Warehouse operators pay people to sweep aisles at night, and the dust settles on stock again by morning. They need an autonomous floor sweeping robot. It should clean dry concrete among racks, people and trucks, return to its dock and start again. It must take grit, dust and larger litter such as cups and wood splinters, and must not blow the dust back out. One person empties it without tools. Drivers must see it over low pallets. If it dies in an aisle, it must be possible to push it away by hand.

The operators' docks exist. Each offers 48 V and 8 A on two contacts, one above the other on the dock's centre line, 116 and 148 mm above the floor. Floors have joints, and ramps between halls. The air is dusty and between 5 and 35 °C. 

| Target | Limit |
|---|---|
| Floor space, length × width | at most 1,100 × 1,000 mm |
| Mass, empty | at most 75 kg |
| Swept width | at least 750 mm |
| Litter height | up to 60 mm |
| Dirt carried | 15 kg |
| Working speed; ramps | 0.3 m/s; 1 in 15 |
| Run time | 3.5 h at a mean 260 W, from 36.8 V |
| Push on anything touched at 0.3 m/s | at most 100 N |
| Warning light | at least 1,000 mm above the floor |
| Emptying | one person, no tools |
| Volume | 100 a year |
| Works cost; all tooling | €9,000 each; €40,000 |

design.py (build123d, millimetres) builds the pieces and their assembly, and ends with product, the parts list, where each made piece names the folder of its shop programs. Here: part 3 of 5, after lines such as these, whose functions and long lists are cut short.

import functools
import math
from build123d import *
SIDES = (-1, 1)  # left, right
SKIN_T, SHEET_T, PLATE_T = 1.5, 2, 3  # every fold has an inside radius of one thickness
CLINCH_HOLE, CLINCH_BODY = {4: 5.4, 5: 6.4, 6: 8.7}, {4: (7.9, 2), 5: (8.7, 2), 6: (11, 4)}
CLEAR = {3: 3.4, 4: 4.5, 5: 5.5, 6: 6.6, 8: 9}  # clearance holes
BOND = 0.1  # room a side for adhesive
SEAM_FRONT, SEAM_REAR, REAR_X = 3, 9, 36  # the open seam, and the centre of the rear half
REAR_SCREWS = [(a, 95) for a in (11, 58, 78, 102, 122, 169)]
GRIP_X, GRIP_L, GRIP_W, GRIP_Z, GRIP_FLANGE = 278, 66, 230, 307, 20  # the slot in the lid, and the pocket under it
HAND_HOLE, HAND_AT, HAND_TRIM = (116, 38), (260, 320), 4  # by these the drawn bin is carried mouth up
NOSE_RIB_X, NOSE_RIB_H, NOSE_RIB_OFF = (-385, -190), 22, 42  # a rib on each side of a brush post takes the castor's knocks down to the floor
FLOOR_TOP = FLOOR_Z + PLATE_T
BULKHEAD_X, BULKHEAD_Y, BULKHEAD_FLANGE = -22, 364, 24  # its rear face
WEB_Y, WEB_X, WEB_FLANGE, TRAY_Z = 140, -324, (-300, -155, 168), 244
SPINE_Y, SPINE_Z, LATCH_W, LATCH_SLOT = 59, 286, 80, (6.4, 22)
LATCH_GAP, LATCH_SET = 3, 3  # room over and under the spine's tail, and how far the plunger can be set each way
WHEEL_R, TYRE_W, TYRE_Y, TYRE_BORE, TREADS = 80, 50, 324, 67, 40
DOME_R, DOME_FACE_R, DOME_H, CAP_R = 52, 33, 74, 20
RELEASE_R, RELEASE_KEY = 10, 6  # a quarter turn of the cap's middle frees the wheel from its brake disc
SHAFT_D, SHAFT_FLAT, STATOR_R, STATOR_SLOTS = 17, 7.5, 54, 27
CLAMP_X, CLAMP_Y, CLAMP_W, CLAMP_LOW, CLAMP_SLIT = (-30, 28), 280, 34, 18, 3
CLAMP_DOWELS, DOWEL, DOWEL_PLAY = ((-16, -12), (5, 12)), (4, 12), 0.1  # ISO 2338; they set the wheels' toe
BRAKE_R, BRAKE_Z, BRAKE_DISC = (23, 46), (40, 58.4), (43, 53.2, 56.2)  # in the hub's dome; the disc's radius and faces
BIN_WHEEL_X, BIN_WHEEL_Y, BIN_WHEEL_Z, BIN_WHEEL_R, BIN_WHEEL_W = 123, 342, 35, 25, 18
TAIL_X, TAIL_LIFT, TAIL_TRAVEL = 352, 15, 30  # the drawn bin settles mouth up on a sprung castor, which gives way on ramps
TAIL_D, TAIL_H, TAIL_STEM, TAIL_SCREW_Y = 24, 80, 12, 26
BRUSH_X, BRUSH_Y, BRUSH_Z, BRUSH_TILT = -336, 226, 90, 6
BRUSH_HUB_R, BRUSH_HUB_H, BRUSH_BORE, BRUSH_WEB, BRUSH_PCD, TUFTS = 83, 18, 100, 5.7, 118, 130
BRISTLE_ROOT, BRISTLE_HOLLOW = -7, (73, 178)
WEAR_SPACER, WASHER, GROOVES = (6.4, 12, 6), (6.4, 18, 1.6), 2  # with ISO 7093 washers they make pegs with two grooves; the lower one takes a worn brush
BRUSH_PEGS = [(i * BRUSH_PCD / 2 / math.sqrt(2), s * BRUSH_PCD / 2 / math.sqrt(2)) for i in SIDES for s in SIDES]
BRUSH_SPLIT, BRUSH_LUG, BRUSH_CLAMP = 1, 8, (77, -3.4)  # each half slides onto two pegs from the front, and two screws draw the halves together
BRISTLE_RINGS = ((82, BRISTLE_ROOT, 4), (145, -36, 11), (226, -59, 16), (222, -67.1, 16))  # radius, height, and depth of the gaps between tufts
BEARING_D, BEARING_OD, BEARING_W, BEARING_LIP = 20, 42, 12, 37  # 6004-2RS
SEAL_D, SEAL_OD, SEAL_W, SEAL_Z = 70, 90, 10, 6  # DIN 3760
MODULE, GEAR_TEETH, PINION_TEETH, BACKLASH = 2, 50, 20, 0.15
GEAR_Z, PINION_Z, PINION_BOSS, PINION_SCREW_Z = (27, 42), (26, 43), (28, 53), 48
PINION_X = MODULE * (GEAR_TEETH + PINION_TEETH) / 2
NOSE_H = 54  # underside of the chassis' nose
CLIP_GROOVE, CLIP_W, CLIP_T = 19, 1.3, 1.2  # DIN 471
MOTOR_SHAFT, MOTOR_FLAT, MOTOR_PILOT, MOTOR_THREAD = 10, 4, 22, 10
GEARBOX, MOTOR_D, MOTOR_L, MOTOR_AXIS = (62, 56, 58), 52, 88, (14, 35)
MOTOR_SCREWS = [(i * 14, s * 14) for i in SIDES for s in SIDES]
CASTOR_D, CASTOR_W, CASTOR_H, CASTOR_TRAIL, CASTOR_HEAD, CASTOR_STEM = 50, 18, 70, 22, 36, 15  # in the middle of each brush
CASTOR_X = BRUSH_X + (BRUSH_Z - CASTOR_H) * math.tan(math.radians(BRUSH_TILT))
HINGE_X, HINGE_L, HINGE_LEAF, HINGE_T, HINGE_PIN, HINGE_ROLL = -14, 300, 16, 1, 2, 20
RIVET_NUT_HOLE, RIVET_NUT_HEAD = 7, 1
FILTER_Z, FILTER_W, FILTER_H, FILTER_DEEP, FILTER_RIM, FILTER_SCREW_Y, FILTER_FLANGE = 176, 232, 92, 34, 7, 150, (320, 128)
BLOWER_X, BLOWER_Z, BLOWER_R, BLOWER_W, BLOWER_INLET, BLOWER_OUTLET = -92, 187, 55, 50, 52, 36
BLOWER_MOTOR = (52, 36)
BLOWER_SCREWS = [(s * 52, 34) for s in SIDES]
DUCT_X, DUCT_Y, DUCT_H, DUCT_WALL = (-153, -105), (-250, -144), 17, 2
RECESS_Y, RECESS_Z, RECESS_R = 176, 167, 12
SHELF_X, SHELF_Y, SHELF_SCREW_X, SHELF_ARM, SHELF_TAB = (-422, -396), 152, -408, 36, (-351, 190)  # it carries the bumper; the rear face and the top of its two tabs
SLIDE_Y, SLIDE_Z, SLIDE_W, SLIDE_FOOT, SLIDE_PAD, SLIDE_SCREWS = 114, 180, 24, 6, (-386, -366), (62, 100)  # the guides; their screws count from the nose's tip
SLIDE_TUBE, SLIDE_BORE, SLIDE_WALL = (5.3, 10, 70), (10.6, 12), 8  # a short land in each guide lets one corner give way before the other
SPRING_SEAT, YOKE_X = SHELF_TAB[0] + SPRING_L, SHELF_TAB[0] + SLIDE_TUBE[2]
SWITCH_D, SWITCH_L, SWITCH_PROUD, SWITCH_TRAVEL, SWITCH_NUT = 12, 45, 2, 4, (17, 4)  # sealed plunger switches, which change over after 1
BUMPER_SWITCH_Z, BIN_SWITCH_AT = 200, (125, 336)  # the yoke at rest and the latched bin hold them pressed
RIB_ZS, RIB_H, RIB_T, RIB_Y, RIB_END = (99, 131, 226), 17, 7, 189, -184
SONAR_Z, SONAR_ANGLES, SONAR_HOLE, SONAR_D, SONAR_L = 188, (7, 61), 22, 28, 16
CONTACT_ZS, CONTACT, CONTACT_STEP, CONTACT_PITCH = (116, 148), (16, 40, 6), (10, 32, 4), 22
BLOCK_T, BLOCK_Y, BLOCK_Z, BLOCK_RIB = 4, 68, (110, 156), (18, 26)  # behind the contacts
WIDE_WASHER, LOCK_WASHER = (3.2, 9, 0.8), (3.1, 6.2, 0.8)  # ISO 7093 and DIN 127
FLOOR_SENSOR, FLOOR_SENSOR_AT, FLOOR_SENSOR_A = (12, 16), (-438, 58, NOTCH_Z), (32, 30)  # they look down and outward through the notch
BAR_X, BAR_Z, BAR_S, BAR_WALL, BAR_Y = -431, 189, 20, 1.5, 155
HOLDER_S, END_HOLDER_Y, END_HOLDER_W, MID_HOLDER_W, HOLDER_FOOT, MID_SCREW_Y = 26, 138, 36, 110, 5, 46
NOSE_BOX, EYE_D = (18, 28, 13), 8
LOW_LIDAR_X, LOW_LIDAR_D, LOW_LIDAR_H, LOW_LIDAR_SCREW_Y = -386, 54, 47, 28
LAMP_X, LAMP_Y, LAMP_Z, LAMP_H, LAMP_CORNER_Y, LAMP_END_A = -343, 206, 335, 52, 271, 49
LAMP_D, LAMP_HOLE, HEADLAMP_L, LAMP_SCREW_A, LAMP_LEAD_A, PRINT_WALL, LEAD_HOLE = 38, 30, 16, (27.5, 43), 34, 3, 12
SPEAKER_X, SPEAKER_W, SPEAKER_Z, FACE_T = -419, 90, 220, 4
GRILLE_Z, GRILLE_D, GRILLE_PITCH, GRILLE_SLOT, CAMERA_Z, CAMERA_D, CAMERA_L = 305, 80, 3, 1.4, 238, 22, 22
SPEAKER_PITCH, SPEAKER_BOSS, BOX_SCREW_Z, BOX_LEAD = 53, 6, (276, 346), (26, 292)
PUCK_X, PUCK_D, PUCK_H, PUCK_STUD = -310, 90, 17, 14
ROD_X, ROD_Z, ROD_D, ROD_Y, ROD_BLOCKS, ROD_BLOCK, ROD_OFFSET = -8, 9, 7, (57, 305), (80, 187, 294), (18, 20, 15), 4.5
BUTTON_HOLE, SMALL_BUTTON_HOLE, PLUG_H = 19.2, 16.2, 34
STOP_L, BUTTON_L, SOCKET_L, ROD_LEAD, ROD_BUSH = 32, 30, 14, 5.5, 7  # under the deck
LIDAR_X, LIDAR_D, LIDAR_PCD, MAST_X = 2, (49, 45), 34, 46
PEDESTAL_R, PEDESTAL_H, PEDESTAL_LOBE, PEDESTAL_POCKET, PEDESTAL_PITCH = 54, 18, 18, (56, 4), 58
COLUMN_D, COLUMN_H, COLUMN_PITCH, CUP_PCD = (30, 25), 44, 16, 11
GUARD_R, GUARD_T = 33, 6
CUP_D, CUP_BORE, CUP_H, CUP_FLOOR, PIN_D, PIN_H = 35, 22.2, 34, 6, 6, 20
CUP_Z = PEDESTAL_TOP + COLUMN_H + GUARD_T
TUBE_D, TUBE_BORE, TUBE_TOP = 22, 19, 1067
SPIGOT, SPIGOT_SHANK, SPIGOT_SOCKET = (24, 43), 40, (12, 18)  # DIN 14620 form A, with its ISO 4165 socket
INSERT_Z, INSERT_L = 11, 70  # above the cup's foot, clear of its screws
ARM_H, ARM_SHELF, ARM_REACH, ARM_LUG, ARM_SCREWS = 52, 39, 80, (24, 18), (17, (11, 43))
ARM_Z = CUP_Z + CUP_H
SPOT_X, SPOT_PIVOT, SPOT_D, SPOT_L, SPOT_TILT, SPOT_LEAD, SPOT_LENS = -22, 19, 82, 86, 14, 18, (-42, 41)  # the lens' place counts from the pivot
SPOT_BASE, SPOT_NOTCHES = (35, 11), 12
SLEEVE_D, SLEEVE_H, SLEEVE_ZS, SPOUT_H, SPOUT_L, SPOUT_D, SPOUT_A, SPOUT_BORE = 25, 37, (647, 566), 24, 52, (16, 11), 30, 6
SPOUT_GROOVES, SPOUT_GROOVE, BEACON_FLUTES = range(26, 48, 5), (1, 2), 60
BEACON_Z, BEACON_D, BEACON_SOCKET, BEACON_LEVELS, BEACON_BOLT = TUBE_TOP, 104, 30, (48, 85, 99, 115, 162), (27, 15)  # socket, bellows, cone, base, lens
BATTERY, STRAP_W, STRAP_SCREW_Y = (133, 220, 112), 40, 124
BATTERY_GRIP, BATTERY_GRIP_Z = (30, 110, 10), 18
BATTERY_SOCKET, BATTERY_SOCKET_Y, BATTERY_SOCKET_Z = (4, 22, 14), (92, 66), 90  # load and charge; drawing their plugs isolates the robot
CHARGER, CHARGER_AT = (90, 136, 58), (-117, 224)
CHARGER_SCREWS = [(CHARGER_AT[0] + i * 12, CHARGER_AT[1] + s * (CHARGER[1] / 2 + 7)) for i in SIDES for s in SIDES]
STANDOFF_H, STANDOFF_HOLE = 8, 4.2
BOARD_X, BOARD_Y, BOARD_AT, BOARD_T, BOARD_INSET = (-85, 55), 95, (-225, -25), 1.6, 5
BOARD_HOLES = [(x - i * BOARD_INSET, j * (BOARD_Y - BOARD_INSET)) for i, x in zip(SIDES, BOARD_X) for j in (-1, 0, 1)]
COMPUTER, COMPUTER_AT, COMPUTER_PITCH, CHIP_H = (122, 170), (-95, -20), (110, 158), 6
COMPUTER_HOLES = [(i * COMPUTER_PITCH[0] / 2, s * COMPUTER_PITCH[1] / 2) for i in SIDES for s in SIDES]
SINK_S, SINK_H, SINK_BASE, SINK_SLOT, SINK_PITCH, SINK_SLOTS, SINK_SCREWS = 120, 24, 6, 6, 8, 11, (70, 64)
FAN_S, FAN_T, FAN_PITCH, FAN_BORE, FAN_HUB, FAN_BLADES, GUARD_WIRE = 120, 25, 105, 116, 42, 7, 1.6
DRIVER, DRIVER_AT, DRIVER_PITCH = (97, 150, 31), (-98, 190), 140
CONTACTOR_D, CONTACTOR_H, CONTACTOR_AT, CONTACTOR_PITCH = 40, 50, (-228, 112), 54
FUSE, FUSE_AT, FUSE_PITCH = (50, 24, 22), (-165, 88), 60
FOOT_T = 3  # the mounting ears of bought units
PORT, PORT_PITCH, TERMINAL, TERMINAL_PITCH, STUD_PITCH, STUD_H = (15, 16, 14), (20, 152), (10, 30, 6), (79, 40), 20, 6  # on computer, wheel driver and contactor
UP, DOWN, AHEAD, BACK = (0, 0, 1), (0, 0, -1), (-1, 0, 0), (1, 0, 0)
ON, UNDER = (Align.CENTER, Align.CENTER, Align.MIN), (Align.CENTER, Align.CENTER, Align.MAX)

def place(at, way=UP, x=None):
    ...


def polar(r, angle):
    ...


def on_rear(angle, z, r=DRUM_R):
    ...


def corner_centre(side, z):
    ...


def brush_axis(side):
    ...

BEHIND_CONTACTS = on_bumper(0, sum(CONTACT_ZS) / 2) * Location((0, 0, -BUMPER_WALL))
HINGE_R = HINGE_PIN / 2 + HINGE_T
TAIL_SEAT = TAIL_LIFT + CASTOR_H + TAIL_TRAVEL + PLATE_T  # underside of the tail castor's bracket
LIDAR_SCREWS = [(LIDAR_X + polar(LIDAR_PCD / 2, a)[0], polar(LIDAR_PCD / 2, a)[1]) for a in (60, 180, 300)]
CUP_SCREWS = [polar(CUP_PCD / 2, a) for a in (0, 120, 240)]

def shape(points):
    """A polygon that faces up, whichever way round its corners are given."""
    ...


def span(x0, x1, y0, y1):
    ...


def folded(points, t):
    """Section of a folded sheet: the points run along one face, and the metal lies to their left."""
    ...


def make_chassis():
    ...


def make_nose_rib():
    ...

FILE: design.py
def make_lidar_guard():
    """The roof over the lidar, about the mast's axis."""
    reach = MAST_X - LIDAR_X
    slope = 180 - math.degrees(math.acos((GUARD_R - CUP_D / 2) / reach))
    a, b = polar(GUARD_R, 180 - slope), polar(CUP_D / 2, 180 - slope)
    with BuildPart() as guard:
        with BuildSketch():
            Circle(CUP_D / 2)
            with Locations((-reach, 0)):
                Circle(GUARD_R)
            add(shape([(a[0] - reach, a[1]), b, (b[0], -b[1]), (a[0] - reach, -a[1])]))
            with Locations(*CUP_SCREWS):
                Circle(CLEAR[4] / 2, mode=Mode.SUBTRACT)
        extrude(amount=GUARD_T)
    return guard.part


def make_mast_cup():
    with BuildPart() as cup:
        Cylinder(CUP_D / 2, CUP_H, align=ON)
        with Locations((0, 0, CUP_H)):
            Hole(CUP_BORE / 2, CUP_H - CUP_FLOOR)
        chamfer(cup.edges().group_by(Axis.Z)[-1], 0.8)
        with Locations(*CUP_SCREWS):
            Hole(CLEAR[4] / 2, CUP_FLOOR)
        with Locations(place((0, 0, PIN_H), (0, 1, 0))):
            Hole(PIN_D / 2 + 0.1, CUP_D)
    return cup.part


def make_mast_insert():
    """Bonded into the tube's foot, so that cup and pin don't crush the carbon wall."""
    with BuildPart() as insert:
        Cylinder(TUBE_BORE / 2 - BOND, INSERT_L, align=ON)
        chamfer(insert.edges().group_by(Axis.Z)[-1], 1)
        with Locations(place((0, 0, PIN_H - INSERT_Z), (0, 1, 0))):
            Hole(PIN_D / 2 + 0.1, TUBE_D)
    return insert.part

def make_spot_bracket():
    """A slit collar on the mast with a gusseted shelf."""
    with BuildPart() as arm:
        Cylinder(CUP_D / 2, ARM_H, align=ON)
        with BuildSketch(Plane.XZ):
            add(shape([(0, 0), (0, ARM_SHELF), (-ARM_REACH, ARM_SHELF), (-ARM_REACH, ARM_SHELF - 5), (-8, 0)]))
        extrude(amount=CUP_D / 2, both=True)
        with BuildSketch():
            add(span(-ARM_REACH, -CUP_D / 2, PRINT_WALL - CUP_D / 2, CUP_D / 2 - PRINT_WALL))
        extrude(amount=ARM_SHELF - 5, mode=Mode.SUBTRACT)
        with BuildSketch() as lug:
            add(span(0, ARM_LUG[0], -ARM_LUG[1] / 2, ARM_LUG[1] / 2))
            fillet(lug.vertices().group_by(Axis.X)[-1], 2)
        extrude(amount=ARM_H)
        with BuildSketch():
            Circle(TUBE_D / 2)
            add(span(0, ARM_LUG[0], -1, 1))
        extrude(amount=ARM_H, mode=Mode.SUBTRACT)
        with Locations(*[place((ARM_SCREWS[0], s * ARM_LUG[1] / 2, z), (0, s, 0)) for z in ARM_SCREWS[1] for s in SIDES]):
            Hole(CLEAR[4] / 2, ARM_LUG[1] / 2)
            Cylinder(4.5, 10, align=ON, mode=Mode.SUBTRACT)
        with Locations((SPOT_X - MAST_X, 0, ARM_SHELF)):
            Hole(CLEAR[6] / 2, 5)
    return arm.part


def spout():
    x, z = polar(1, -SPOUT_A)
    return place((0, 0, SPOUT_H + TUBE_D / 2 * math.tan(math.radians(SPOUT_A))), (x, 0, z))


def make_lead_sleeve():
    """Leads a cable out of the mast, toward +x and down."""
    with BuildPart() as sleeve:
        Cylinder(SLEEVE_D / 2, SLEEVE_H, align=ON)
        with Locations(spout() * Location((0, 0, 6))):
            Cone(SPOUT_D[0] / 2, SPOUT_D[1] / 2, SPOUT_L - 6, align=ON)
        for z in SPOUT_GROOVES:  # the strain relief's ribs
            d = SPOUT_D[0] + (SPOUT_D[1] - SPOUT_D[0]) * (z - 6) / (SPOUT_L - 6)
            with Locations(spout() * Location((0, 0, z))):
                add(make_ring(d - 2 * SPOUT_GROOVE[0], d + 1, SPOUT_GROOVE[1]), mode=Mode.SUBTRACT)
        with Locations(spout()):
            Cylinder(SPOUT_BORE / 2, SPOUT_L, align=ON, mode=Mode.SUBTRACT)
        Hole(TUBE_D / 2 + BOND, 2 * SLEEVE_H)
    return sleeve.part


# Bought parts, to their sizes


def turned(points):
    """A plain round part from its half section (r, z)."""
    with BuildPart() as part:
        with BuildSketch(Plane.XZ):
            add(shape(points))
        revolve(axis=Axis.Z)
    return part.part


@functools.cache
def make_cap_screw(d, length):  # ISO 4762
    head, key = {3: (5.5, 2.5), 4: (7, 3), 5: (8.5, 4), 6: (10, 5), 8: (13, 6)}[d]
    with BuildPart() as screw:
        add(turned([(0, -length), (0.38 * d, -length), (d / 2, 0.12 * d - length), (d / 2, 0), (head / 2, 0), (head / 2, 0.9 * d), (head / 2 - 0.08 * d, d), (0, d)]))
        with BuildSketch(Plane.XY.offset(d)):
            RegularPolygon(key / 2, 6, major_radius=False)
        extrude(amount=-0.55 * d, mode=Mode.SUBTRACT)
    return screw.part


@functools.cache
def make_button_screw(d, length):  # ISO 7380
    head, high, key = {3: (5.7, 1.65, 2), 4: (7.6, 2.2, 2.5), 5: (9.5, 2.75, 3), 6: (10.5, 3.3, 4)}[d]
    with BuildPart() as screw:
        with BuildSketch(Plane.XZ):
            with BuildLine():
                Polyline((0.2 * head, high), (0, high), (0, -length), (0.38 * d, -length), (d / 2, 0.12 * d - length), (d / 2, 0), (head / 2, 0), (head / 2, 0.15 * high))
                ThreePointArc((head / 2, 0.15 * high), (0.37 * head, 0.68 * high), (0.2 * head, high))
            make_face()
        revolve(axis=Axis.Z)
        with BuildSketch(Plane.XY.offset(high)):
            RegularPolygon(key / 2, 6, major_radius=False)
        extrude(amount=-0.6 * high, mode=Mode.SUBTRACT)
    return screw.part


@functools.cache
def make_tapping_screw(d, length):
    head, high = 1.9 * d, 0.83 * d
    with BuildPart() as screw:
        add(turned([(0, -length), (0.1 * d, -length), (d / 2, 0.8 * d - length), (d / 2, 0), (head / 2, 0), (head / 2, 0.58 * high), (0.33 * head, high), (0, high)]))
        with BuildSketch(Plane.XY.offset(high)):
            Rectangle(d, 0.2 * d)
            Rectangle(0.2 * d, d)
        extrude(amount=-high / 2, mode=Mode.SUBTRACT)
    return screw.part


def make_set_screw(d, length):  # ISO 4026
    with BuildPart() as screw:
        add(turned([(0, -length), (0.38 * d, -length), (d / 2, 0.12 * d - length), (d / 2, 0), (0, 0)]))
        with BuildSketch():
            RegularPolygon(d / 4, 6, major_radius=False)
        extrude(amount=-0.6 * d, mode=Mode.SUBTRACT)
    return screw.part


@functools.cache
def make_nut(d, flats, high):
    with BuildPart() as nut:
        with BuildSketch():
            RegularPolygon(flats / 2, 6, major_radius=False)
            Circle(d / 2, mode=Mode.SUBTRACT)
        extrude(amount=high)
    return nut.part


@functools.cache
def make_lock_nut(d):  # ISO 10511
    flats, steel, high = {4: (7, 3.2, 5), 6: (10, 5.2, 7), 8: (13, 6.8, 9.2)}[d]
    with BuildPart() as nut:
        add(make_nut(d, flats, steel))
        add(turned([(d / 2, steel), (0.47 * flats, steel), (0.4 * flats, high), (d / 2, high)]))
    return nut.part


@functools.cache
def make_ring(bore, outside, length):
    """A washer or a spacer."""
    return turned([(bore / 2, 0), (outside / 2, 0), (outside / 2, length), (bore / 2, length)])


@functools.cache
def make_clinch_nut(d):
    body, high = CLINCH_BODY[d]
    return turned([(d / 2, -0.9), (CLINCH_HOLE[d] / 2, -0.9), (CLINCH_HOLE[d] / 2, 0), (body / 2, 0), (body / 2, high), (d / 2, high)])


def make_standoff():
    return turned([(1.5, 0), (STANDOFF_HOLE / 2, 0), (STANDOFF_HOLE / 2, STANDOFF_H), (1.5, STANDOFF_H)])


def make_stud():
    return turned([(0, 0), (2, 0), (2, 11.5), (1.5, 12), (0, 12)])


def make_dowel():  # ISO 2338
    r, length = DOWEL[0] / 2, DOWEL[1]
    return turned([(0, 0), (r - 0.4, 0), (r, 0.4), (r, length - 0.4), (r - 0.4, length), (0, length)])


def make_rivet_nut():
    return turned([(2.8, RIVET_NUT_HEAD), (5, RIVET_NUT_HEAD), (5, 0), (3.45, 0), (3.45, -11), (2.5, -11), (2.5, -4.5), (2.8, -4.5)])


def make_thumb_screw():  # DIN 653 M5 x 16
    with BuildPart() as screw:
        add(turned([(0, -16), (2, -16), (2.5, -15.5), (2.5, 0), (9.5, 0), (10, 0.5), (10, 3.5), (9.5, 4), (0, 4)]))
        with PolarLocations(10, 36):
            Box(0.8, 0.8, 8, rotation=(0, 0, 45), mode=Mode.SUBTRACT)
    return screw.part


def hinge_leaf(side):
    """One leaf of a piano hinge about its pin, notched for the other's knuckles."""
    with BuildPart() as leaf:
        with BuildSketch(Plane.XZ):
            Circle(HINGE_R)
            add(span(0, side * HINGE_LEAF, HINGE_PIN / 2, HINGE_R))
        extrude(amount=HINGE_L / 2, both=True)
        with GridLocations(0, 2 * HINGE_ROLL, 1, HINGE_L // HINGE_ROLL // 2 + (side > 0)):
            Box(2 * HINGE_R + 1, HINGE_ROLL + 0.2, 2 * HINGE_R + 1, mode=Mode.SUBTRACT)
    return leaf.part


def make_fixed_leaf():
    with BuildPart() as leaf:
        add(hinge_leaf(-1))
        Cylinder(HINGE_PIN / 2, HINGE_L, rotation=(90, 0, 0))
    return leaf.part


def make_moving_leaf():
    with BuildPart() as leaf:
        add(hinge_leaf(1))
        Cylinder(HINGE_PIN / 2 + 0.05, HINGE_L, rotation=(90, 0, 0), mode=Mode.SUBTRACT)
    return leaf.part


def make_switch_body():
    """The tip of the pressed plunger lies on z = 0."""
    r, nose, neck = SWITCH_D / 2, -SWITCH_PROUD, -SWITCH_PROUD - 3
    floor = neck - SWITCH_TRAVEL - SWITCH_PROUD - 2
    return turned([(0, nose - SWITCH_L), (r, nose - SWITCH_L), (r, nose), (2.05, nose), (2.05, neck), (3.55, neck), (3.55, floor), (0, floor)])


def make_switch_plunger():
    collar = -SWITCH_PROUD - 3 - SWITCH_TRAVEL
    return turned([(0, collar - 2), (3.5, collar - 2), (3.5, collar), (2, collar), (2, -1), (1, 0), (0, 0)])


def make_grommet(hole, bore, outside, panel):
    r, lip, flange = hole / 2, outside / 2, 2
    with BuildPart() as grommet:
        add(turned([(bore / 2, -flange), (lip, -flange), (lip, 0), (r, 0), (r, panel), (lip, panel), (lip, panel + flange), (bore / 2, panel + flange)]))
        fillet(grommet.edges().filter_by(GeomType.CIRCLE).filter_by(lambda e: abs(e.radius - lip) < 0.01), 0.8)
    return grommet.part


def make_hand_trim():
    """A rubber edging round a hand hole, in a panel from z = 0 up."""
    with BuildPart() as trim:
        with BuildSketch(Plane.XY.offset(SKIN_T / 2)):
            SlotOverall(*[size + 2 * HAND_TRIM for size in HAND_HOLE])
            SlotOverall(*[size - 2 * HAND_TRIM for size in HAND_HOLE], mode=Mode.SUBTRACT)
        extrude(amount=SKIN_T / 2 + 2, both=True)
        fillet(trim.edges().filter_by(Axis.Z, reverse=True), 1.8)
        with BuildSketch():
            Rectangle(2 * HAND_HOLE[0], 2 * HAND_HOLE[1])
            SlotOverall(*HAND_HOLE, mode=Mode.SUBTRACT)
        extrude(amount=SKIN_T, mode=Mode.SUBTRACT)
    return trim.part


def make_bearing_inner():
    return turned([(BEARING_D / 2, 0), (13.5, 0), (13.5, BEARING_W), (BEARING_D / 2, BEARING_W)])


def make_bearing_outer():
    return turned([(13.6, 0.3), (17.5, 0.3), (17.5, 0), (BEARING_OD / 2, 0), (BEARING_OD / 2, BEARING_W), (17.5, BEARING_W), (17.5, BEARING_W - 0.3), (13.6, BEARING_W - 0.3)])


def make_circlip():
    inner = CLIP_GROOVE / 2
    with BuildPart() as clip:
        with BuildSketch():
            with Locations((0, 0.5)):
                Circle(inner + 2.1)
            with Locations((0, -inner)):
                Rectangle(11.6, 8)
            Circle(inner + 4, mode=Mode.INTERSECT)
            Circle(inner, mode=Mode.SUBTRACT)
            add(span(-1.8, 1.8, -2 * inner, 0), mode=Mode.SUBTRACT)
            with Locations((-3.8, -10.9), (3.8, -10.9)):
                Circle(1, mode=Mode.SUBTRACT)
        extrude(amount=CLIP_T)
    return clip.part


def make_shaft_seal():
    r, out = SEAL_D / 2, SEAL_OD / 2
    return turned([(out - 0.7, 0), (out, 1), (out, 9), (out - 0.7, SEAL_W), (out - 2.8, SEAL_W), (out - 2.8, 2.8), (r + 3, 2.8), (r + 3.6, 8.8), (r + 2.3, 9.5), (r, 7.2), (r + 2, 2.8), (r + 2.2, 0)])


HUB_BEARINGS = (0, TYRE_W - 6)  # 6003-2RS in the hub motor's two covers


def make_hub_stator():
    """The fixed shaft with its wound stator; z runs outward from the tyre's inner face."""
    r, end, shoulder = SHAFT_D / 2, CLAMP_Y - TYRE_Y, CLAMP_Y + CLAMP_W - TYRE_Y
    with BuildPart() as stator:
        add(turned([(4, end), (r - 0.5, end), (r, end + 0.5), (r, shoulder), (11, shoulder), (11, -0.1), (r, -0.1), (r, 10.1), (11, 10.1), (11, 21), (34, 21), (34, 12), (STATOR_R, 12), (STATOR_R, 40),
                    (34, 40), (34, 29), (11, 29), (11, HUB_BEARINGS[1] - 0.1), (r, HUB_BEARINGS[1] - 0.1), (r, HUB_BEARINGS[1] + 10), (0, HUB_BEARINGS[1] + 10), (0, 20), (4, 20)]))
        with PolarLocations(STATOR_R, STATOR_SLOTS):
            Box(24, 3, TYRE_W, align=ON, mode=Mode.SUBTRACT)
        with BuildSketch(Plane.XY.offset(end)):
            add(span(SHAFT_FLAT, r, -r, r))
        extrude(amount=CLAMP_W - 4, mode=Mode.SUBTRACT)
    return stator.part


def make_hub_rotor():
    """The rim with its magnets, the inner cover and the domed outer cover."""
    face = TYRE_W - 4
    with BuildPart() as rotor:
        add(turned([(17.5, 0), (TYRE_BORE, 0), (TYRE_BORE, TYRE_W), (TYRE_BORE - 3, TYRE_W), (TYRE_BORE - 5, face), (DOME_R + 1, face), (DOME_R, TYRE_W + 9), (DOME_FACE_R, DOME_H), (CAP_R + 1, DOME_H),
                    (CAP_R, DOME_H - 1.5), (CAP_R - 3, DOME_H + 1.5), (RELEASE_R + 1, DOME_H + 1.5), (RELEASE_R, DOME_H), (RELEASE_R, DOME_H - 4), (17.5, DOME_H - 4), (17.5, HUB_BEARINGS[1]),
                    (22, HUB_BEARINGS[1]), (22, DOME_H - 4), (DOME_FACE_R - 2, DOME_H - 4), (DOME_R - 4, TYRE_W + 7), (DOME_R - 3, face - 4), (STATOR_R + 0.6, face - 4), (STATOR_R + 0.6, 5), (22, 5), (22, 10), (17.5, 10)]))
        fillet(rotor.edges().filter_by(GeomType.CIRCLE).filter_by(lambda e: abs(e.radius - DOME_R) < 0.1 or abs(e.radius - DOME_FACE_R) < 0.1), 5)
    return rotor.part


def make_brake_release():
    """The middle of the hub's cap; the dog that it draws out of the brake disc is left out"""
    r, under = RELEASE_R - 0.05, DOME_H - 4.05
    with BuildPart() as cap:
        add(turned([(0, under - 3), (r + 4, under - 3), (r + 4, under), (r, under), (r, DOME_H), (0, DOME_H + 1)]))
        with BuildSketch(Plane.XY.offset(DOME_H + 1)):
            RegularPolygon(RELEASE_KEY / 2, 6, major_radius=False)
        extrude(amount=-5, mode=Mode.SUBTRACT)
    return cap.part


def make_hub_bearing():
    return turned([(SHAFT_D / 2 + 0.03, 0), (17.5, 0), (17.5, 10), (SHAFT_D / 2 + 0.03, 10)])


def make_wheel_brake():
    """Coil, sprung armature and back plate, on the stator; the springs nip the disc unless the coil is fed."""
    (inner, outer), (low, high), (r, near, far) = BRAKE_R, BRAKE_Z, BRAKE_DISC
    return turned([(inner, low), (outer, low), (outer, far), (outer - 1, high), (inner + 2, high), (inner + 2, far + 0.2), (r + 0.5, far + 0.2), (r + 0.5, near - 0.2), (inner, near - 0.2)])


def make_brake_disc():
    """Keyed on the bearing boss in the rotor's dome."""
    r, near, far = BRAKE_DISC
    return turned([(BRAKE_R[0] - 1, near), (r, near), (r, far), (BRAKE_R[0] - 1, far)])


def make_tyre():
    with BuildPart() as tyre:
        with BuildSketch(Plane.XZ) as section:
            add(span(TYRE_BORE, WHEEL_R, 0, TYRE_W))
            fillet(section.vertices().group_by(Axis.X)[-1], 7)
            add(span(WHEEL_R - 2.5, WHEEL_R, TYRE_W / 2 - 1.5, TYRE_W / 2 + 1.5), mode=Mode.SUBTRACT)
        revolve(axis=Axis.Z)
        with Locations(*[Rotation(0, 0, 360 * k / TREADS) * Location((WHEEL_R, 0, TYRE_W / 2 + s * 15), (s * 20, 0, 0)) for k in range(TREADS) for s in SIDES]):
            Box(6, 3.5, 22, mode=Mode.SUBTRACT)
    return tyre.part


def brush_half(side):
    """The front (-1) or rear (1) half of a brush's hub, with a slot for each of its pegs."""
    r, low = BRUSH_HUB_R, -BRUSH_HUB_H
    with BuildPart() as hub:
        add(turned([(BRUSH_BORE / 2, 0), (r - 2, 0), (r, -2), (r, BRISTLE_ROOT), (BRISTLE_HOLLOW[0], BRISTLE_ROOT), (BRISTLE_HOLLOW[0], low), (BRISTLE_HOLLOW[0] - 3, low), (BRISTLE_HOLLOW[0] - 4, -BRUSH_WEB), (BRUSH_BORE / 2, -BRUSH_WEB)]))
        with BuildSketch(Plane.XY.offset(BRISTLE_ROOT)):  # the tuft holes scallop its rim
            with PolarLocations(r + 1, TUFTS // 3):
                Circle(3)
        extrude(amount=3, mode=Mode.SUBTRACT)
        with BuildSketch():
            add(span(side * BRUSH_SPLIT / 2, -side * r, -r, r))
            with GridLocations(0, 2 * BRUSH_PEGS[-1][1], 1, 2):
                SlotCenterToCenter(2 * BRUSH_PEGS[-1][0], WEAR_SPACER[1])
        extrude(amount=low, mode=Mode.SUBTRACT)
    return hub.part


def make_brush_hub():
    with BuildPart() as hub:
        add(brush_half(1))
        with Locations(*[place((0, s * BRUSH_CLAMP[0], BRUSH_CLAMP[1]), AHEAD) for s in SIDES]):
            Hole(4 / 2, 2 * BRUSH_LUG)
    return hub.part


def make_front_brush_hub():
    with BuildPart() as hub:
        add(brush_half(-1))
        with BuildSketch():  # room for the screws' heads
            for s in SIDES:
                add(span(-BRUSH_HUB_R, -BRUSH_LUG, s * (BRUSH_CLAMP[0] - 3.8), s * BRUSH_HUB_R))
        extrude(amount=BRISTLE_ROOT, mode=Mode.SUBTRACT)
        with Locations(*[place((0, s * BRUSH_CLAMP[0], BRUSH_CLAMP[1]), AHEAD) for s in SIDES]):
            Hole(CLEAR[4] / 2, BRUSH_LUG)
    return hub.part


def make_bristles():
    """Half of the cone of polypropylene bristles, drawn tuft by tuft as one ridged skirt; trimmed tufts end a little unevenly."""
    # Drawn all round as the floor presses them up at the front. Free, the lowest tufts hang 30 lower, and so bear on the floor by 13 at the lip's edge
    # and by 7 where the two brushes meet, and bend over lip and plate
    rings = []
    for r, z, groove in BRISTLE_RINGS:
        star = [polar(r - groove * (1 if k % 2 else (0, 0.3, 0.1, 0.4, 0.05)[k // 2 % 5]), 180 * k / TUFTS) for k in range(-TUFTS // 2, TUFTS // 2 + 1)]
        rings.append(Wire.make_polygon([(x, y, z) for x, y in star]))
    low = BRISTLE_RINGS[-1][1]
    with BuildPart() as bristles:
        add(Solid.make_loft(rings, ruled=True), clean=False)
        add(turned([(0, 0), (BRISTLE_HOLLOW[0], 0), (BRISTLE_HOLLOW[0], -BRUSH_HUB_H), (BRISTLE_HOLLOW[1], low), (0, low)]), clean=False, mode=Mode.SUBTRACT)
    return bristles.part


def make_brush_motor():
    """A right-angle worm gearmotor on its mounting face; the output shaft's axis is z."""
    with BuildPart() as motor:
        Box(*GEARBOX, align=ON)
        fillet(motor.edges().filter_by(Axis.Z), 12)
        with Locations(*MOTOR_SCREWS):
            Hole(5 / 2, MOTOR_THREAD)
        Cylinder(MOTOR_PILOT / 2, PLATE_T - 0.5, align=UNDER)
        with Locations(place((-GEARBOX[0] / 2, *MOTOR_AXIS), AHEAD)):
            add(turned([(0, -14), (13, -14), (13, 0), (MOTOR_D / 2, 0), (MOTOR_D / 2, MOTOR_L - 6), (MOTOR_D / 2 - 6, MOTOR_L), (0, MOTOR_L)]))
        Hole(MOTOR_SHAFT / 2 + 0.03, 45)
        with Locations((0, 0, 25)):
            Cylinder(18.5, 15, align=ON, mode=Mode.SUBTRACT)
    return motor.part


def make_motor_shaft():
    end = PINION_Z[0] + 1 - NOSE_H - PLATE_T
    with BuildPart() as shaft:
        add(turned([(0, end), (MOTOR_SHAFT / 2 - 0.5, end), (MOTOR_SHAFT / 2, end + 0.5), (MOTOR_SHAFT / 2, 25.1), (18, 25.1), (18, 39.9), (MOTOR_SHAFT / 2, 39.9), (MOTOR_SHAFT / 2, 44), (0, 44)]))
        with BuildSketch(Plane.XY.offset(end)):
            add(span(-MOTOR_SHAFT, MOTOR_SHAFT, MOTOR_FLAT, MOTOR_SHAFT))
        extrude(amount=-end - 4, mode=Mode.SUBTRACT)
    return shaft.part


def make_castor_head():
    return turned([(0, CASTOR_STEM), (3, CASTOR_STEM), (4, CASTOR_STEM - 1), (4, 0), (CASTOR_HEAD / 2 - 2, 0), (CASTOR_HEAD / 2, -2), (CASTOR_HEAD / 2, -4), (6, -4), (6, -6.4), (8.5, -6.4), (8.5, -8.4), (0, -8.4)])


def make_castor_fork():
    top, axle, gap = -4.2, CASTOR_D / 2 - CASTOR_H, CASTOR_W + 4
    with BuildPart() as fork:
        with BuildSketch(Plane.XY.offset(top)):
            Circle(CASTOR_HEAD / 2)
            Rectangle(26, gap + 4)
            Circle(6.1, mode=Mode.SUBTRACT)
        extrude(amount=-2)
        for s in SIDES:
            with BuildSketch(Plane.XZ.offset(s * (gap / 2 + 1))):
                add(shape([(-13, top), (13, top), (CASTOR_TRAIL + 7, axle + 3), (CASTOR_TRAIL - 6, axle - 5)]))
                with Locations((CASTOR_TRAIL, axle)):
                    Circle(8)
            extrude(amount=1, both=True)
        with Locations(place((CASTOR_TRAIL, 0, axle), (0, 1, 0))):
            Cylinder(3, gap + 8)
    return fork.part


def make_castor_wheel():
    r, w = CASTOR_D / 2, CASTOR_W / 2
    half = [(3.1, w + 1.8), (7, w + 1.8), (7, w / 2), (r - 6.5, w / 2), (r - 6.5, w), (r - 3, w), (r, w - 3)]
    return turned(half + [(x, -z) for x, z in half[::-1]])


def make_tail_housing():
    """The spring lies round the stem in this tube, whose flange bears on z = 0."""
    r, stem = TAIL_D / 2, TAIL_STEM / 2 + 0.05
    with BuildPart() as housing:
        with BuildSketch():
            SlotCenterToCenter(2 * TAIL_SCREW_Y, 16, rotation=90)
            Circle(CASTOR_HEAD / 2)
            Circle(stem, mode=Mode.SUBTRACT)
            with GridLocations(0, 2 * TAIL_SCREW_Y, 1, 2):
                Circle(CLEAR[5] / 2, mode=Mode.SUBTRACT)
        extrude(amount=-PLATE_T)
        add(turned([(stem, 0), (r, 0), (r, TAIL_H - 1), (r - 1, TAIL_H), (stem, TAIL_H), (stem, TAIL_H - 5), (r - 1.5, TAIL_H - 5), (r - 1.5, 15), (stem, 15)]))
    return housing.part


def make_tail_stem():
    """About the top of the castor's head; its collar hangs on the housing's floor."""
    r, collar = TAIL_STEM / 2, TAIL_TRAVEL + PLATE_T + 15
    top = TAIL_TRAVEL + PLATE_T + TAIL_H
    return turned([(0, top), (r, top), (r, collar + 3), (TAIL_D / 2 - 2, collar + 3), (TAIL_D / 2 - 2, collar), (r, collar), (r, 0),
                   (CASTOR_HEAD / 2 - 2, 0), (CASTOR_HEAD / 2, -2), (CASTOR_HEAD / 2, -4), (6, -4), (6, -6.4), (8.5, -6.4), (8.5, -8.4), (0, -8.4)])


def make_bin_wheel_stud():
    """z runs outward from the leg."""
    return turned([(0, -13), (4, -13), (4, 0), (7, 0), (7, 2.4), (4, 2.4), (4, 13), (6, 13), (6, 15), (0, 15)])


def make_bin_wheel_centre():
    r, w = BIN_WHEEL_R - 4, BIN_WHEEL_W + 2
    return turned([(4.05, 2.5), (r, 2.5), (r, w), (r - 3, w), (r - 4, w - 1.5), (14, w - 1.5), (13.5, w - 0.5), (12, w - 0.5), (11.5, w - 1.5), (10, w - 1.5), (9, w), (0, w), (0, 15.2), (6.2, 15.2), (6.2, 12.9), (4.05, 12.9)])


def make_bin_wheel_tyre():
    r, w = BIN_WHEEL_R, BIN_WHEEL_W + 2
    return turned([(r - 4, 2.5), (r - 2, 2.5), (r, 5), (r, w - 2.5), (r - 2, w), (r - 4, w)])


LATCH_L, LATCH_TRAVEL, LATCH_TOP = GRIP_Z - SPINE_Z - LATCH_GAP, 8, 13  # sprung plunger M12 x 1.5 with a 6 pin


def make_latch_sleeve():
    with BuildPart() as sleeve:
        add(turned([(3.05, -LATCH_L), (6, -LATCH_L), (6, LATCH_TOP), (3.05, LATCH_TOP)]))
        with Locations((0, 0, LATCH_TOP - 4)):
            add(make_nut(6.1, 14, 4))
        with Locations((0, 0, -LATCH_L + 4)):
            Cylinder(4.5, LATCH_TRAVEL + 2, align=ON, mode=Mode.SUBTRACT)
    return sleeve.part


def make_latch_pin():
    """Its bevel meets the thin end of the spine's tail and rides up the ramp as the bin is pushed home; its straight back holds."""
    tip, collar, knob = -LATCH_L - LATCH_TRAVEL, -LATCH_L + 4, LATCH_TOP + 0.2
    with BuildPart() as pin:
        add(turned([(0, tip), (3, tip), (3, collar), (4.4, collar), (4.4, collar + 2), (3, collar + 2), (3, knob), (7, knob), (7, knob + 10), (12.5, knob + 14), (12.5, knob + 19), (9, knob + 21), (0, knob + 21)]))
        with BuildSketch(Plane.XZ):
            add(shape([(2.5, tip), (-4, tip + 6.5), (-4, tip)]))
        extrude(amount=4, both=True, mode=Mode.SUBTRACT)
    return pin.part


def make_filter():
    """A pleated panel in a moulded frame; its flange lies on z = 0, and is the battery's hatch."""
    with BuildPart() as panel:
        with BuildSketch():
            RectangleRounded(*FILTER_FLANGE, 8)
            with GridLocations(2 * FILTER_SCREW_Y, 0, 2, 1):
                Circle(CLEAR[5] / 2, mode=Mode.SUBTRACT)
        extrude(amount=FILTER_RIM)
        with BuildSketch():
            RectangleRounded(FILTER_W, FILTER_H, PLATE_T)
        extrude(amount=-FILTER_DEEP)
        Box(FILTER_W - 8, FILTER_H - 8, 3 * FILTER_DEEP, mode=Mode.SUBTRACT)
        with BuildSketch(Plane.XZ):
            folds = [((FILTER_W - 8) * (k / 40 - 0.5), 2 - FILTER_DEEP * (k % 2)) for k in range(41)]
            add(shape(folds + [(x, z + 2.5) for x, z in folds[::-1]]))
        extrude(amount=FILTER_H / 2 - 4, both=True)
    return panel.part


def make_blower_housing():
    """The inlet lies on z = 0, the outlet points to -y, the motor stands on the far wall."""
    drop = BLOWER_Z - FLOOR_TOP - DUCT_H
    with BuildPart() as housing:
        with BuildSketch():
            Circle(BLOWER_R)
            for x, y in BLOWER_SCREWS:
                SlotCenterPoint((0.8 * x, 0.8 * y), (x, y), 12)
            with Locations(*BLOWER_SCREWS):
                Circle(CLEAR[4] / 2, mode=Mode.SUBTRACT)
        extrude(amount=FOOT_T)
        for inset, mode in ((0, Mode.ADD), (DUCT_WALL, Mode.SUBTRACT)):
            with BuildSketch(Plane.XY.offset(FOOT_T + inset)):
                Circle(BLOWER_R - inset)
                add(span(inset - BLOWER_R, BLOWER_OUTLET - BLOWER_R - inset, -drop, 0))
            extrude(amount=BLOWER_W - 2 * inset, mode=mode)
        Hole(BLOWER_INLET / 2, FOOT_T + DUCT_WALL)
        with Locations((0, 0, FOOT_T + BLOWER_W)):
            Cylinder(BLOWER_MOTOR[0] / 2, BLOWER_MOTOR[1], align=ON)
            Hole(4.05, 30)
            with Locations((0, 0, 8)):
                Cylinder(12.5, 16, align=ON, mode=Mode.SUBTRACT)
    return housing.part


def make_impeller():
    back, r = FOOT_T + BLOWER_W - 6, BLOWER_R - 8
    with BuildPart() as impeller:
        add(turned([(0, back - 8), (8, back - 8), (14, back), (r, back), (r, back + 2), (4, back + 2), (4, back + 14.1), (12, back + 14.1), (12, back + 29.9), (4, back + 29.9), (4, back + 35), (0, back + 35)]))
        with BuildSketch(Plane.XY.offset(back)):
            with PolarLocations(r - 12, 9):
                Rectangle(24, 1.6, rotation=35)
        extrude(amount=FOOT_T + 4 - back)
    return impeller.part


def eared_box(size, ears, edge=3):
    """The case of a bought unit on a foot plate with screw holes."""
    with BuildPart() as unit:
        Box(*size, align=ON)
        fillet(unit.edges().filter_by(Axis.Z), edge)
        with BuildSketch():
            RectangleRounded(2 * max(abs(x) for x, y in ears) + 12, 2 * max(abs(y) for x, y in ears) + 10, 3)
            with Locations(*ears):
                Circle(CLEAR[4] / 2, mode=Mode.SUBTRACT)
        extrude(amount=FOOT_T)
    return unit.part


def make_battery():
    with BuildPart() as battery:
        Box(*BATTERY, align=ON)
        fillet(battery.edges(), 5)
        with Locations(*[(BATTERY[0] / 2, y, BATTERY_SOCKET_Z) for y in BATTERY_SOCKET_Y]):
            Box(2 * BATTERY_SOCKET[0], BATTERY_SOCKET[1] - 4, BATTERY_SOCKET[2])
        reach, wide, high = BATTERY_GRIP
        with BuildSketch(Plane.XY.offset(BATTERY_GRIP_Z)):
            with Locations((BATTERY[0] / 2, 0)):
                RectangleRounded(2 * reach, wide, 12)
                RectangleRounded(2 * reach - 12, wide - 16, 6, mode=Mode.SUBTRACT)
        extrude(amount=high)
    return battery.part


def make_charger():
    with BuildPart() as charger:
        add(eared_box(CHARGER, [(x - CHARGER_AT[0], y - CHARGER_AT[1]) for x, y in CHARGER_SCREWS]))
        with Locations((0, 0, CHARGER[2])):
            with GridLocations(9, 0, 9, 1):
                Box(5, CHARGER[1] - 50, 10, mode=Mode.SUBTRACT)
    return charger.part


def make_wheel_driver():
    with BuildPart() as driver:
        add(eared_box((DRIVER[0], DRIVER_PITCH - 14, DRIVER[2]), [(0, s * DRIVER_PITCH / 2) for s in SIDES]))
        with Locations((0, 0, DRIVER[2])):
            with GridLocations(*TERMINAL_PITCH, 2, 3):
                Box(*TERMINAL, align=ON)
            with GridLocations(8, 0, 6, 1):
                Box(4, DRIVER_PITCH - 30, 8, mode=Mode.SUBTRACT)
    return driver.part


def make_contactor():
    with BuildPart() as contactor:
        add(eared_box((CONTACTOR_D, CONTACTOR_D, CONTACTOR_H), [(s * CONTACTOR_PITCH / 2, 0) for s in SIDES], CONTACTOR_D / 2 - 4))
        with Locations((0, 0, CONTACTOR_H)):
            Box(3, CONTACTOR_D - 6, 9, align=ON)
            with GridLocations(STUD_PITCH, 0, 2, 1):
                Cylinder(4.5, STUD_H, align=ON)
    return contactor.part


def make_fuse_holder():
    return eared_box(FUSE, [(s * FUSE_PITCH / 2, 0) for s in SIDES])


def make_computer():
    with BuildPart() as computer:
        with BuildSketch():
            RectangleRounded(*COMPUTER, 4)
            with Locations(*COMPUTER_HOLES):
                Circle(3.2 / 2, mode=Mode.SUBTRACT)
        extrude(amount=BOARD_T)
        with Locations((0, 0, BOARD_T)):
            Box(50, 46, CHIP_H, align=ON)
            with GridLocations(*SINK_SCREWS, 2, 2):
                Cylinder(3, CHIP_H, align=ON)
            with GridLocations(*PORT_PITCH, 5, 2):
                Box(*PORT, align=ON)
        with GridLocations(*SINK_SCREWS, 2, 2):
            Hole(3 / 2, BOARD_T + CHIP_H)
    return computer.part


def make_fan_frame():
    with BuildPart() as frame:
        with BuildSketch():
            RectangleRounded(FAN_S, FAN_S, 6)
            Circle(FAN_BORE / 2, mode=Mode.SUBTRACT)
            with GridLocations(FAN_PITCH, FAN_PITCH, 2, 2):
                Circle(4.3 / 2, mode=Mode.SUBTRACT)
        extrude(amount=FAN_T)
        with BuildSketch():
            Circle(FAN_HUB / 2)
            Rectangle(FAN_BORE + 1, 4)
            Rectangle(4, FAN_BORE + 1)
        extrude(amount=3)
        add(turned([(0, 3), (6, 3), (6, 10), (12, 10), (12, 18), (0, 18)]))
    return frame.part


def make_fan_rotor():
    with BuildPart() as rotor:
        Cylinder(FAN_HUB / 2, FAN_T - 4, align=ON)
        with Locations(*[Rotation(0, 0, 360 * k / FAN_BLADES) * Location((FAN_BORE / 4 + 7, 0, FAN_T / 2 - 2), (38, 0, 0)) for k in range(FAN_BLADES)]):
            Box(FAN_BORE / 2 - 20, 28, 1.5)
        add(turned([(0, 0), (6.1, 0), (6.1, 6.4), (12.3, 6.4), (12.3, 14.6), (0, 14.6)]), mode=Mode.SUBTRACT)
    return rotor.part


def make_fan_guard():
    with BuildPart() as guard:
        with BuildSketch():
            for r in range(FAN_BORE // 2, FAN_HUB // 4, -7):
                Circle(r)
                Circle(r - GUARD_WIRE, mode=Mode.SUBTRACT)
            Circle(FAN_HUB / 2 - 4)
            for angle in (45, 135):
                Rectangle(math.sqrt(2) * FAN_PITCH, GUARD_WIRE, rotation=angle)
            with GridLocations(FAN_PITCH, FAN_PITCH, 2, 2):
                Circle(4.5)
                Circle(CLEAR[4] / 2, mode=Mode.SUBTRACT)
        extrude(amount=GUARD_WIRE)
    return guard.part


def make_sonar():
    r = SONAR_D / 2
    return turned([(0, -SONAR_L), (SONAR_HOLE / 2 - 2, -SONAR_L), (SONAR_HOLE / 2 - BOND, -12), (SONAR_HOLE / 2 - BOND, 0), (r, 0), (r - 0.8, 1.2), (r - 3, 1.2), (r - 3.5, 0.5), (0, 0.5)])


def make_floor_sensor():
    r, length = FLOOR_SENSOR[0] / 2, FLOOR_SENSOR[1]
    return turned([(0, -length), (r - 1, -length), (r, 1 - length), (r, 0), (r - 1.5, 0), (r - 2, -0.5), (0, -0.5)])


def make_docking_eye():
    return turned([(0, 0.5 - NOSE_BOX[0]), (EYE_D / 2, 0.5 - NOSE_BOX[0]), (EYE_D / 2, 0), (EYE_D / 4, 1), (0, 1.2)])


def make_low_lidar():
    """Its window looks out over the sensor bar."""
    r, sill = LOW_LIDAR_D / 2, BAR_Z + HOLDER_S / 2 + 2 - RECESS_Z
    with BuildPart() as lidar:
        add(turned([(0, 0), (r, 0), (r, sill - 1), (r - 1, sill), (r - 1, LOW_LIDAR_H - 2), (r, LOW_LIDAR_H - 1.5), (r, LOW_LIDAR_H), (0, LOW_LIDAR_H)]))
        with BuildSketch():
            for s in SIDES:
                SlotCenterPoint((0.6 * (SHELF_SCREW_X - LOW_LIDAR_X), 0.6 * s * LOW_LIDAR_SCREW_Y), (SHELF_SCREW_X - LOW_LIDAR_X, s * LOW_LIDAR_SCREW_Y), 12)
        extrude(amount=HOLDER_FOOT)
        with Locations(*[(SHELF_SCREW_X - LOW_LIDAR_X, s * LOW_LIDAR_SCREW_Y) for s in SIDES]):
            Hole(CLEAR[4] / 2, HOLDER_FOOT)
    return lidar.part

def make_lidar():
    high = COLUMN_H + PEDESTAL_POCKET[1] - 1
    with BuildPart() as lidar:
        add(turned([(0, 0), (LIDAR_D[0] / 2, 0), (LIDAR_D[0] / 2, 12), (LIDAR_D[0] / 2 - 0.6, 12.6), (LIDAR_D[1] / 2, high - 2), (LIDAR_D[1] / 2 - 2, high), (0, high)]))
        with Locations(*[(x - LIDAR_X, y) for x, y in LIDAR_SCREWS]):
            Hole(3 / 2, 10)
    return lidar.part


def make_headlamp():
    return turned([(0, -HEADLAMP_L), (LAMP_HOLE / 2 - 3, -HEADLAMP_L), (LAMP_HOLE / 2, -10), (LAMP_HOLE / 2, 0), (LAMP_D / 2, 0), (LAMP_D / 2, 1.2), (LAMP_D / 3, 2.6), (0, 3.4)])


def make_loudspeaker():
    with BuildPart() as speaker:
        with BuildSketch():
            RectangleRounded(SPEAKER_PITCH + 13, SPEAKER_PITCH + 13, 6)
            with GridLocations(SPEAKER_PITCH, SPEAKER_PITCH, 2, 2):
                Circle(3.6 / 2, mode=Mode.SUBTRACT)
        extrude(amount=-PLATE_T)
        add(turned([(0, -PLATE_T), (30, -PLATE_T), (16, -16), (20, -16), (20, -28), (0, -28)]))
        add(turned([(0, 0), (28, 0), (8, -11), (0, -8)]), mode=Mode.SUBTRACT)
    return speaker.part


def make_camera():
    r = CAMERA_D / 2
    return turned([(0, -CAMERA_L), (r + 2, -CAMERA_L), (r + 2, -FACE_T), (r, -FACE_T), (r, -0.5), (r - 2, -0.5), (5, -3), (0, -2)])


def make_puck_antenna():
    with BuildPart() as puck:
        Cylinder(PUCK_D / 2, PUCK_H, align=ON)
        fillet(puck.edges().group_by(Axis.Z)[-1], 6)
        Cylinder(6, PUCK_STUD, align=UNDER)
    return puck.part


def make_rod_antenna():
    return turned([(0, 0), (ROD_D / 2, 0), (ROD_D / 2, ROD_Y[1] - ROD_Y[0]), (0, ROD_Y[1] - ROD_Y[0])])


def make_stop_body():
    return turned([(0, -STOP_L), (7.5, -STOP_L), (7.5, -12), (8, -12), (8, 0), (10, 0), (10, 5), (6, 5), (6, 11), (0, 11)])


def make_stop_head():
    return turned([(0, 11), (13, 11), (14, 12), (14, 18), (11, 21), (0, 22)])


def make_key_switch():
    with BuildPart() as switch:
        add(turned([(0, -BUTTON_L), (9, -BUTTON_L), (9, -14), (9.5, -14), (9.5, 0), (11, 0), (11, 9), (9, 12), (0, 12)]))
        with Locations((0, 0, 12)):
            Box(8, 1.6, 10, mode=Mode.SUBTRACT)
    return switch.part


def make_start_body():
    return turned([(0, -BUTTON_L), (9, -BUTTON_L), (9, -14), (9.5, -14), (9.5, 0), (11, 0), (11, 2), (0, 2)])


def make_start_lens():
    return turned([(0, 2), (9.5, 2), (9.5, 6), (7, 9), (0, 10)])


def make_mast_socket():
    return turned([(0, -SOCKET_L), (8, -SOCKET_L), (8, 0), (9.5, 0), (9.5, 2), (8, 2), (8, 9), (6, 9), (6, 1), (0, 1)])


def make_mast_plug():
    return turned([(0, 1), (6, 1), (6, 9), (8, 9), (8, 3), (9.5, 3), (9.5, 13), (7, 14), (7, 28), (4, PLUG_H), (0, PLUG_H)])


SLEEVES = [Location((MAST_X, 0, z), (0, 0, turn)) for z, turn in zip(SLEEVE_ZS, (180, 0))]


def make_mast_tube():
    foot = Location((MAST_X, 0, CUP_Z + CUP_FLOOR))
    with BuildPart() as tube:
        Cylinder(TUBE_D / 2, TUBE_TOP - foot.position.Z, align=ON)
        Hole(TUBE_BORE / 2)
        with Locations(place((0, 0, PIN_H - CUP_FLOOR), (0, 1, 0))):
            Hole(PIN_D / 2 + 0.1, TUBE_D)
        with Locations(*[foot.inverse() * sleeve * spout() for sleeve in SLEEVES]):
            Cylinder(SPOUT_BORE / 2 + 1, TUBE_D, align=ON, mode=Mode.SUBTRACT)
    return tube.part


def make_beacon_spigot():
    """Its shoulder lies on z = 0, and its terminals are at the end of the shank."""
    (d, high), (socket, deep), shank = SPIGOT, SPIGOT_SOCKET, TUBE_BORE / 2 - BOND
    return turned([(0, -SPIGOT_SHANK), (shank - 1, -SPIGOT_SHANK), (shank, 1 - SPIGOT_SHANK), (shank, 0), (d / 2, 0), (d / 2, high - 1), (d / 2 - 1, high), (socket / 2, high), (socket / 2, high - deep), (0, high - deep)])


def make_lock_pin():
    """Its head bears on z = 0."""
    return turned([(0, -CUP_D - 8), (PIN_D / 2 - 1, -CUP_D - 8), (PIN_D / 2, -CUP_D - 6), (PIN_D / 2, 0), (5, 0), (5, 5), (3.5, 6), (0, 6)])


def make_pin_bail():
    """A double wire from the pin's head round the front of the cup to its tip; about the cup's axis."""
    wire, apart = 0.8, 9
    r = CUP_D / 2 + wire
    with BuildPart() as bail:
        for s in SIDES:
            with BuildLine() as path:
                ThreePointArc((0, -r, s * apart), (-r, 0, s * apart), (0, r, s * apart))
            with BuildSketch(Plane(path.line @ 0, z_dir=path.line % 0)):
                Circle(wire)
            sweep(path=path.line)
            with Locations((0, s * r, 0)):
                Box(2 * wire + 0.4, 2 * wire, 2 * (apart + wire))
            with Locations(place((0, s * r, 0), (0, 1, 0))):
                Cylinder(7 if s < 0 else 5, 2 * wire)
                Hole(5 if s < 0 else PIN_D / 2, 2)
    return bail.part


def make_spot_stirrup():
    with BuildPart() as stirrup:
        with BuildSketch(Plane.YZ):
            add(folded([(-13, SPOT_PIVOT + 7), (-13, 0), (13, 0), (13, SPOT_PIVOT + 7)], PLATE_T))
        extrude(amount=11, both=True)
        with Locations(place((0, 0, SPOT_PIVOT), (0, 1, 0))):
            Cylinder(3, 26)
            with Locations((0, 0, 13), (0, 0, -17)):
                add(make_nut(1, 10, 4))
        with BuildSketch():  # the round foot, notched against turning
            Circle(SPOT_BASE[0] / 2)
            with PolarLocations(SPOT_BASE[0] / 2, SPOT_NOTCHES, 180 / SPOT_NOTCHES):
                Circle(0.8, mode=Mode.SUBTRACT)
        extrude(amount=SPOT_BASE[1])
        with Locations(place((0, 0, SPOT_PIVOT), (0, 1, 0))):
            add(make_ring(6, 21, 20).moved(Location((0, 0, -10))), mode=Mode.SUBTRACT)
        Cylinder(3, 24, align=UNDER)
    return stirrup.part


SPOT_FACE = place((SPOT_LENS[0], 0, SPOT_LENS[1]), (-polar(1, SPOT_TILT)[0], 0, -polar(1, SPOT_TILT)[1]), (0, 1, 0))


def make_spot_body():
    """About its pivot."""
    r = SPOT_D / 2
    with BuildPart() as shell:
        with BuildSketch(Plane.XZ):
            with BuildLine():
                Polyline((r - 14, -SPOT_L), (0, -SPOT_L), (0, -6), (r - 5, -6), (r - 5, 0), (r - 1.5, 0), (r, -2), (r, -14), (r - 1, -15))
                ThreePointArc((r - 1, -15), (r - 3.5, -52), (r - 14, -SPOT_L))
            make_face()
        revolve(axis=Axis.Z)
        with Locations((0, 0, -SPOT_L)):
            with PolarLocations(r - 4, 24):  # cooling fins
                Box(30, 3.2, 24, align=ON, mode=Mode.SUBTRACT)
    with BuildPart() as body:
        with Locations(SPOT_FACE):
            add(shell.part)
        with BuildSketch(Plane.XZ):
            Circle(10)
            add(shape([(-10, 0), (10, 0), (16, 22), (-12, 16)]))
            Circle(3, mode=Mode.SUBTRACT)
        extrude(amount=10, both=True)
    return body.part


def make_spot_lens():
    r = SPOT_D / 2 - 5
    with BuildPart() as lens:
        with BuildSketch(Plane.XZ):
            with BuildLine():
                Polyline((0, 2), (0, -6), (r, -6), (r, -3))
                TangentArc((0, 2), (r, -3), tangent=(1, 0))
            make_face()
        revolve(axis=Axis.Z)
    return lens.part


def make_beacon_base():
    """A DIN 14620 pole socket with its plug, a slit and two lugs, a rubber bellows and the lamp's cup."""
    socket, bellows, cone, base, top = BEACON_LEVELS
    r, fold, (d, deep) = BEACON_SOCKET / 2, (bellows - socket) / 5, SPIGOT
    plug, tip = SPIGOT_SOCKET[0] / 2, deep - SPIGOT_SOCKET[1]
    folds = [(r + wide, socket + fold * (k + part)) for k in range(5) for wide, part in ((0, 0), (2, 0.3), (2, 0.6), (0, 0.9))]
    with BuildPart() as beacon:
        add(turned([(d / 2, 0), (r - 0.5, 0), *folds, (r + 2, bellows), (BEACON_D / 2 - 5, cone), (BEACON_D / 2 - 2, base), (0, base), (0, tip), (plug - 1, tip), (plug, tip + 1), (plug, deep), (d / 2, deep)]))
        with BuildSketch():
            add(span(d / 2, BEACON_BOLT[0] + 8, -6, 6))
        extrude(amount=BEACON_BOLT[1] + 11)
        with BuildSketch():
            add(span(d / 2 - 1, BEACON_BOLT[0] + 8, -1, 1))
        extrude(amount=BEACON_BOLT[1] + 15, mode=Mode.SUBTRACT)
        with Locations(place((BEACON_BOLT[0], 0, BEACON_BOLT[1]), (0, 1, 0))):
            Hole(CLEAR[6] / 2, 6)
    return beacon.part


def make_beacon_lens():
    base, top, r = BEACON_LEVELS[3], BEACON_LEVELS[4], BEACON_D / 2
    with BuildPart() as lens:
        add(turned([(0, base), (r - 1, base), (r, base + 2), (r, base + 12), (r - 0.8, base + 13), (r, base + 14), (r, top - 8), (r - 1.5, top - 7), (r - 1.5, top - 1), (0, top)]))
        fillet(lens.edges().filter_by(GeomType.CIRCLE).sort_by(Axis.Z)[-1], 4)
        with BuildSketch(Plane.XY.offset(base + 15)):  # flutes that spread the light
            with PolarLocations(r + 2.6, BEACON_FLUTES, 180 / BEACON_FLUTES):
                Circle(3)
        extrude(amount=top - base - 24, mode=Mode.SUBTRACT)
    return lens.part


def make_wing_nut():  # DIN 315 M6
    with BuildPart() as nut:
        Cone(6, 4.8, 7.8, align=ON)
        with BuildSketch(Plane.XZ):
            for s in SIDES:
                add(shape([(s * 4, 2.8), (s * 11.5, 7.2), (s * 15, 13.8), (s * 10.2, 15.6), (s * 4, 7.8)]))
        extrude(amount=1.2, both=True)
        Hole(3)
    return nut.part


if __name__ == "__main__":
    HOME, FLIP = Location((0, 0, 0)), Rotation(180, 0, 0)
    at = lambda spots, z, way=UP: [place((x, y, z), way) for x, y in spots]
    wheels = [place((0, s * TYRE_Y, WHEEL_R), (0, s, 0), BACK) for s in SIDES]
    clamps = [Location((0, s * (CLAMP_Y + CLAMP_W / 2), WHEEL_R)) for s in SIDES]
    posts = [brush_axis(s) for s in SIDES]
    brushes = [post * Rotation(0, 0, -s * 180 / GEAR_TEETH) for s, post in zip(SIDES, posts)]
    pinions = [post * Location((PINION_X, 0, 0)) for post in posts]
    motors = [pinion * Location((0, 0, NOSE_H + PLATE_T)) for pinion in pinions]
    castors = [Location((CASTOR_X, s * BRUSH_Y, CASTOR_H)) for s in SIDES]
    bearings = [post * Location((0, 0, PLATE_T + k * BEARING_W)) for post in posts for k in (0, 1)]
    bin_wheels = [place((BIN_WHEEL_X, s * BIN_WHEEL_Y, BIN_WHEEL_Z), (0, s, 0)) for s in SIDES]
    blower = place((BLOWER_X, -WEB_Y - PLATE_T, BLOWER_Z), (0, -1, 0), BACK)
    face = place((SPEAKER_X, 0, 0), AHEAD, (0, -1, 0))
    lamps = [Location((0, 0, LAMP_Z)), Location((0, 0, LAMP_Z)) * FLIP]
    on_pod = lambda s, z: Location((*corner_centre(s, z - RIB_H / 2), z), (90 + 90 * s, 0, 0))
    on_slides = lambda x, way=BACK, z=SLIDE_Z: [place((x, s * SLIDE_Y, z), way) for s in SIDES]
    on_bulkhead = lambda x, way=BACK: place((x, *BIN_SWITCH_AT), way)
    switches = [*on_slides(YOKE_X, z=BUMPER_SWITCH_Z), on_bulkhead(SEAM_REAR)]
    switch_nuts = [*on_slides(SPRING_SEAT, AHEAD, BUMPER_SWITCH_Z), on_bulkhead(BULKHEAD_X - PLATE_T, AHEAD), *on_slides(SPRING_SEAT + SLIDE_WALL, z=BUMPER_SWITCH_Z), on_bulkhead(BULKHEAD_X)]
    tail, tail_seat = Location((TAIL_X, 0, TAIL_LIFT + CASTOR_H)), Location((TAIL_X, 0, TAIL_SEAT))
    tail_screws = [(0, s * TAIL_SCREW_Y) for s in SIDES]
    rear_spots = lambda r: [on_rear(a, z, r) for a, z in REAR_SCREWS]
    board_spots = [(BOARD_AT[0] + x, BOARD_AT[1] + y) for x, y in BOARD_HOLES]
    computer_spots = [(COMPUTER_AT[0] + x, COMPUTER_AT[1] + y) for x, y in COMPUTER_HOLES]
    grid = lambda centre, a, b: [(centre[0] + i * a / 2, centre[1] + j * b / 2) for i in SIDES for j in SIDES]
    groove = WEAR_SPACER[2] + WASHER[2]
    contact_spots = grid((0, 0), CONTACT_PITCH, CONTACT_ZS[1] - CONTACT_ZS[0])
    on_block = lambda behind: [BEHIND_CONTACTS * p for p in at(contact_spots, -behind, DOWN)]
    contact_heads = BLOCK_T + WIDE_WASHER[2] + LOCK_WASHER[2]
    spot = Location((SPOT_X, 0, ARM_Z + ARM_SHELF + SPOT_PIVOT))
    beacon_bolt = (MAST_X + BEACON_BOLT[0], 0, BEACON_Z + BEACON_BOLT[1])
    make = functools.cache(lambda piece, *sizes: piece(*sizes))  # one shape for all copies of a piece

    assembly = Compound(children=[
        HOME * make_chassis(),  # Chassis-1
        *[Location((0, s * BRUSH_Y + i * NOSE_RIB_OFF, 0)) * make(make_nose_rib) for s in SIDES for i in SIDES],  # Nose rib
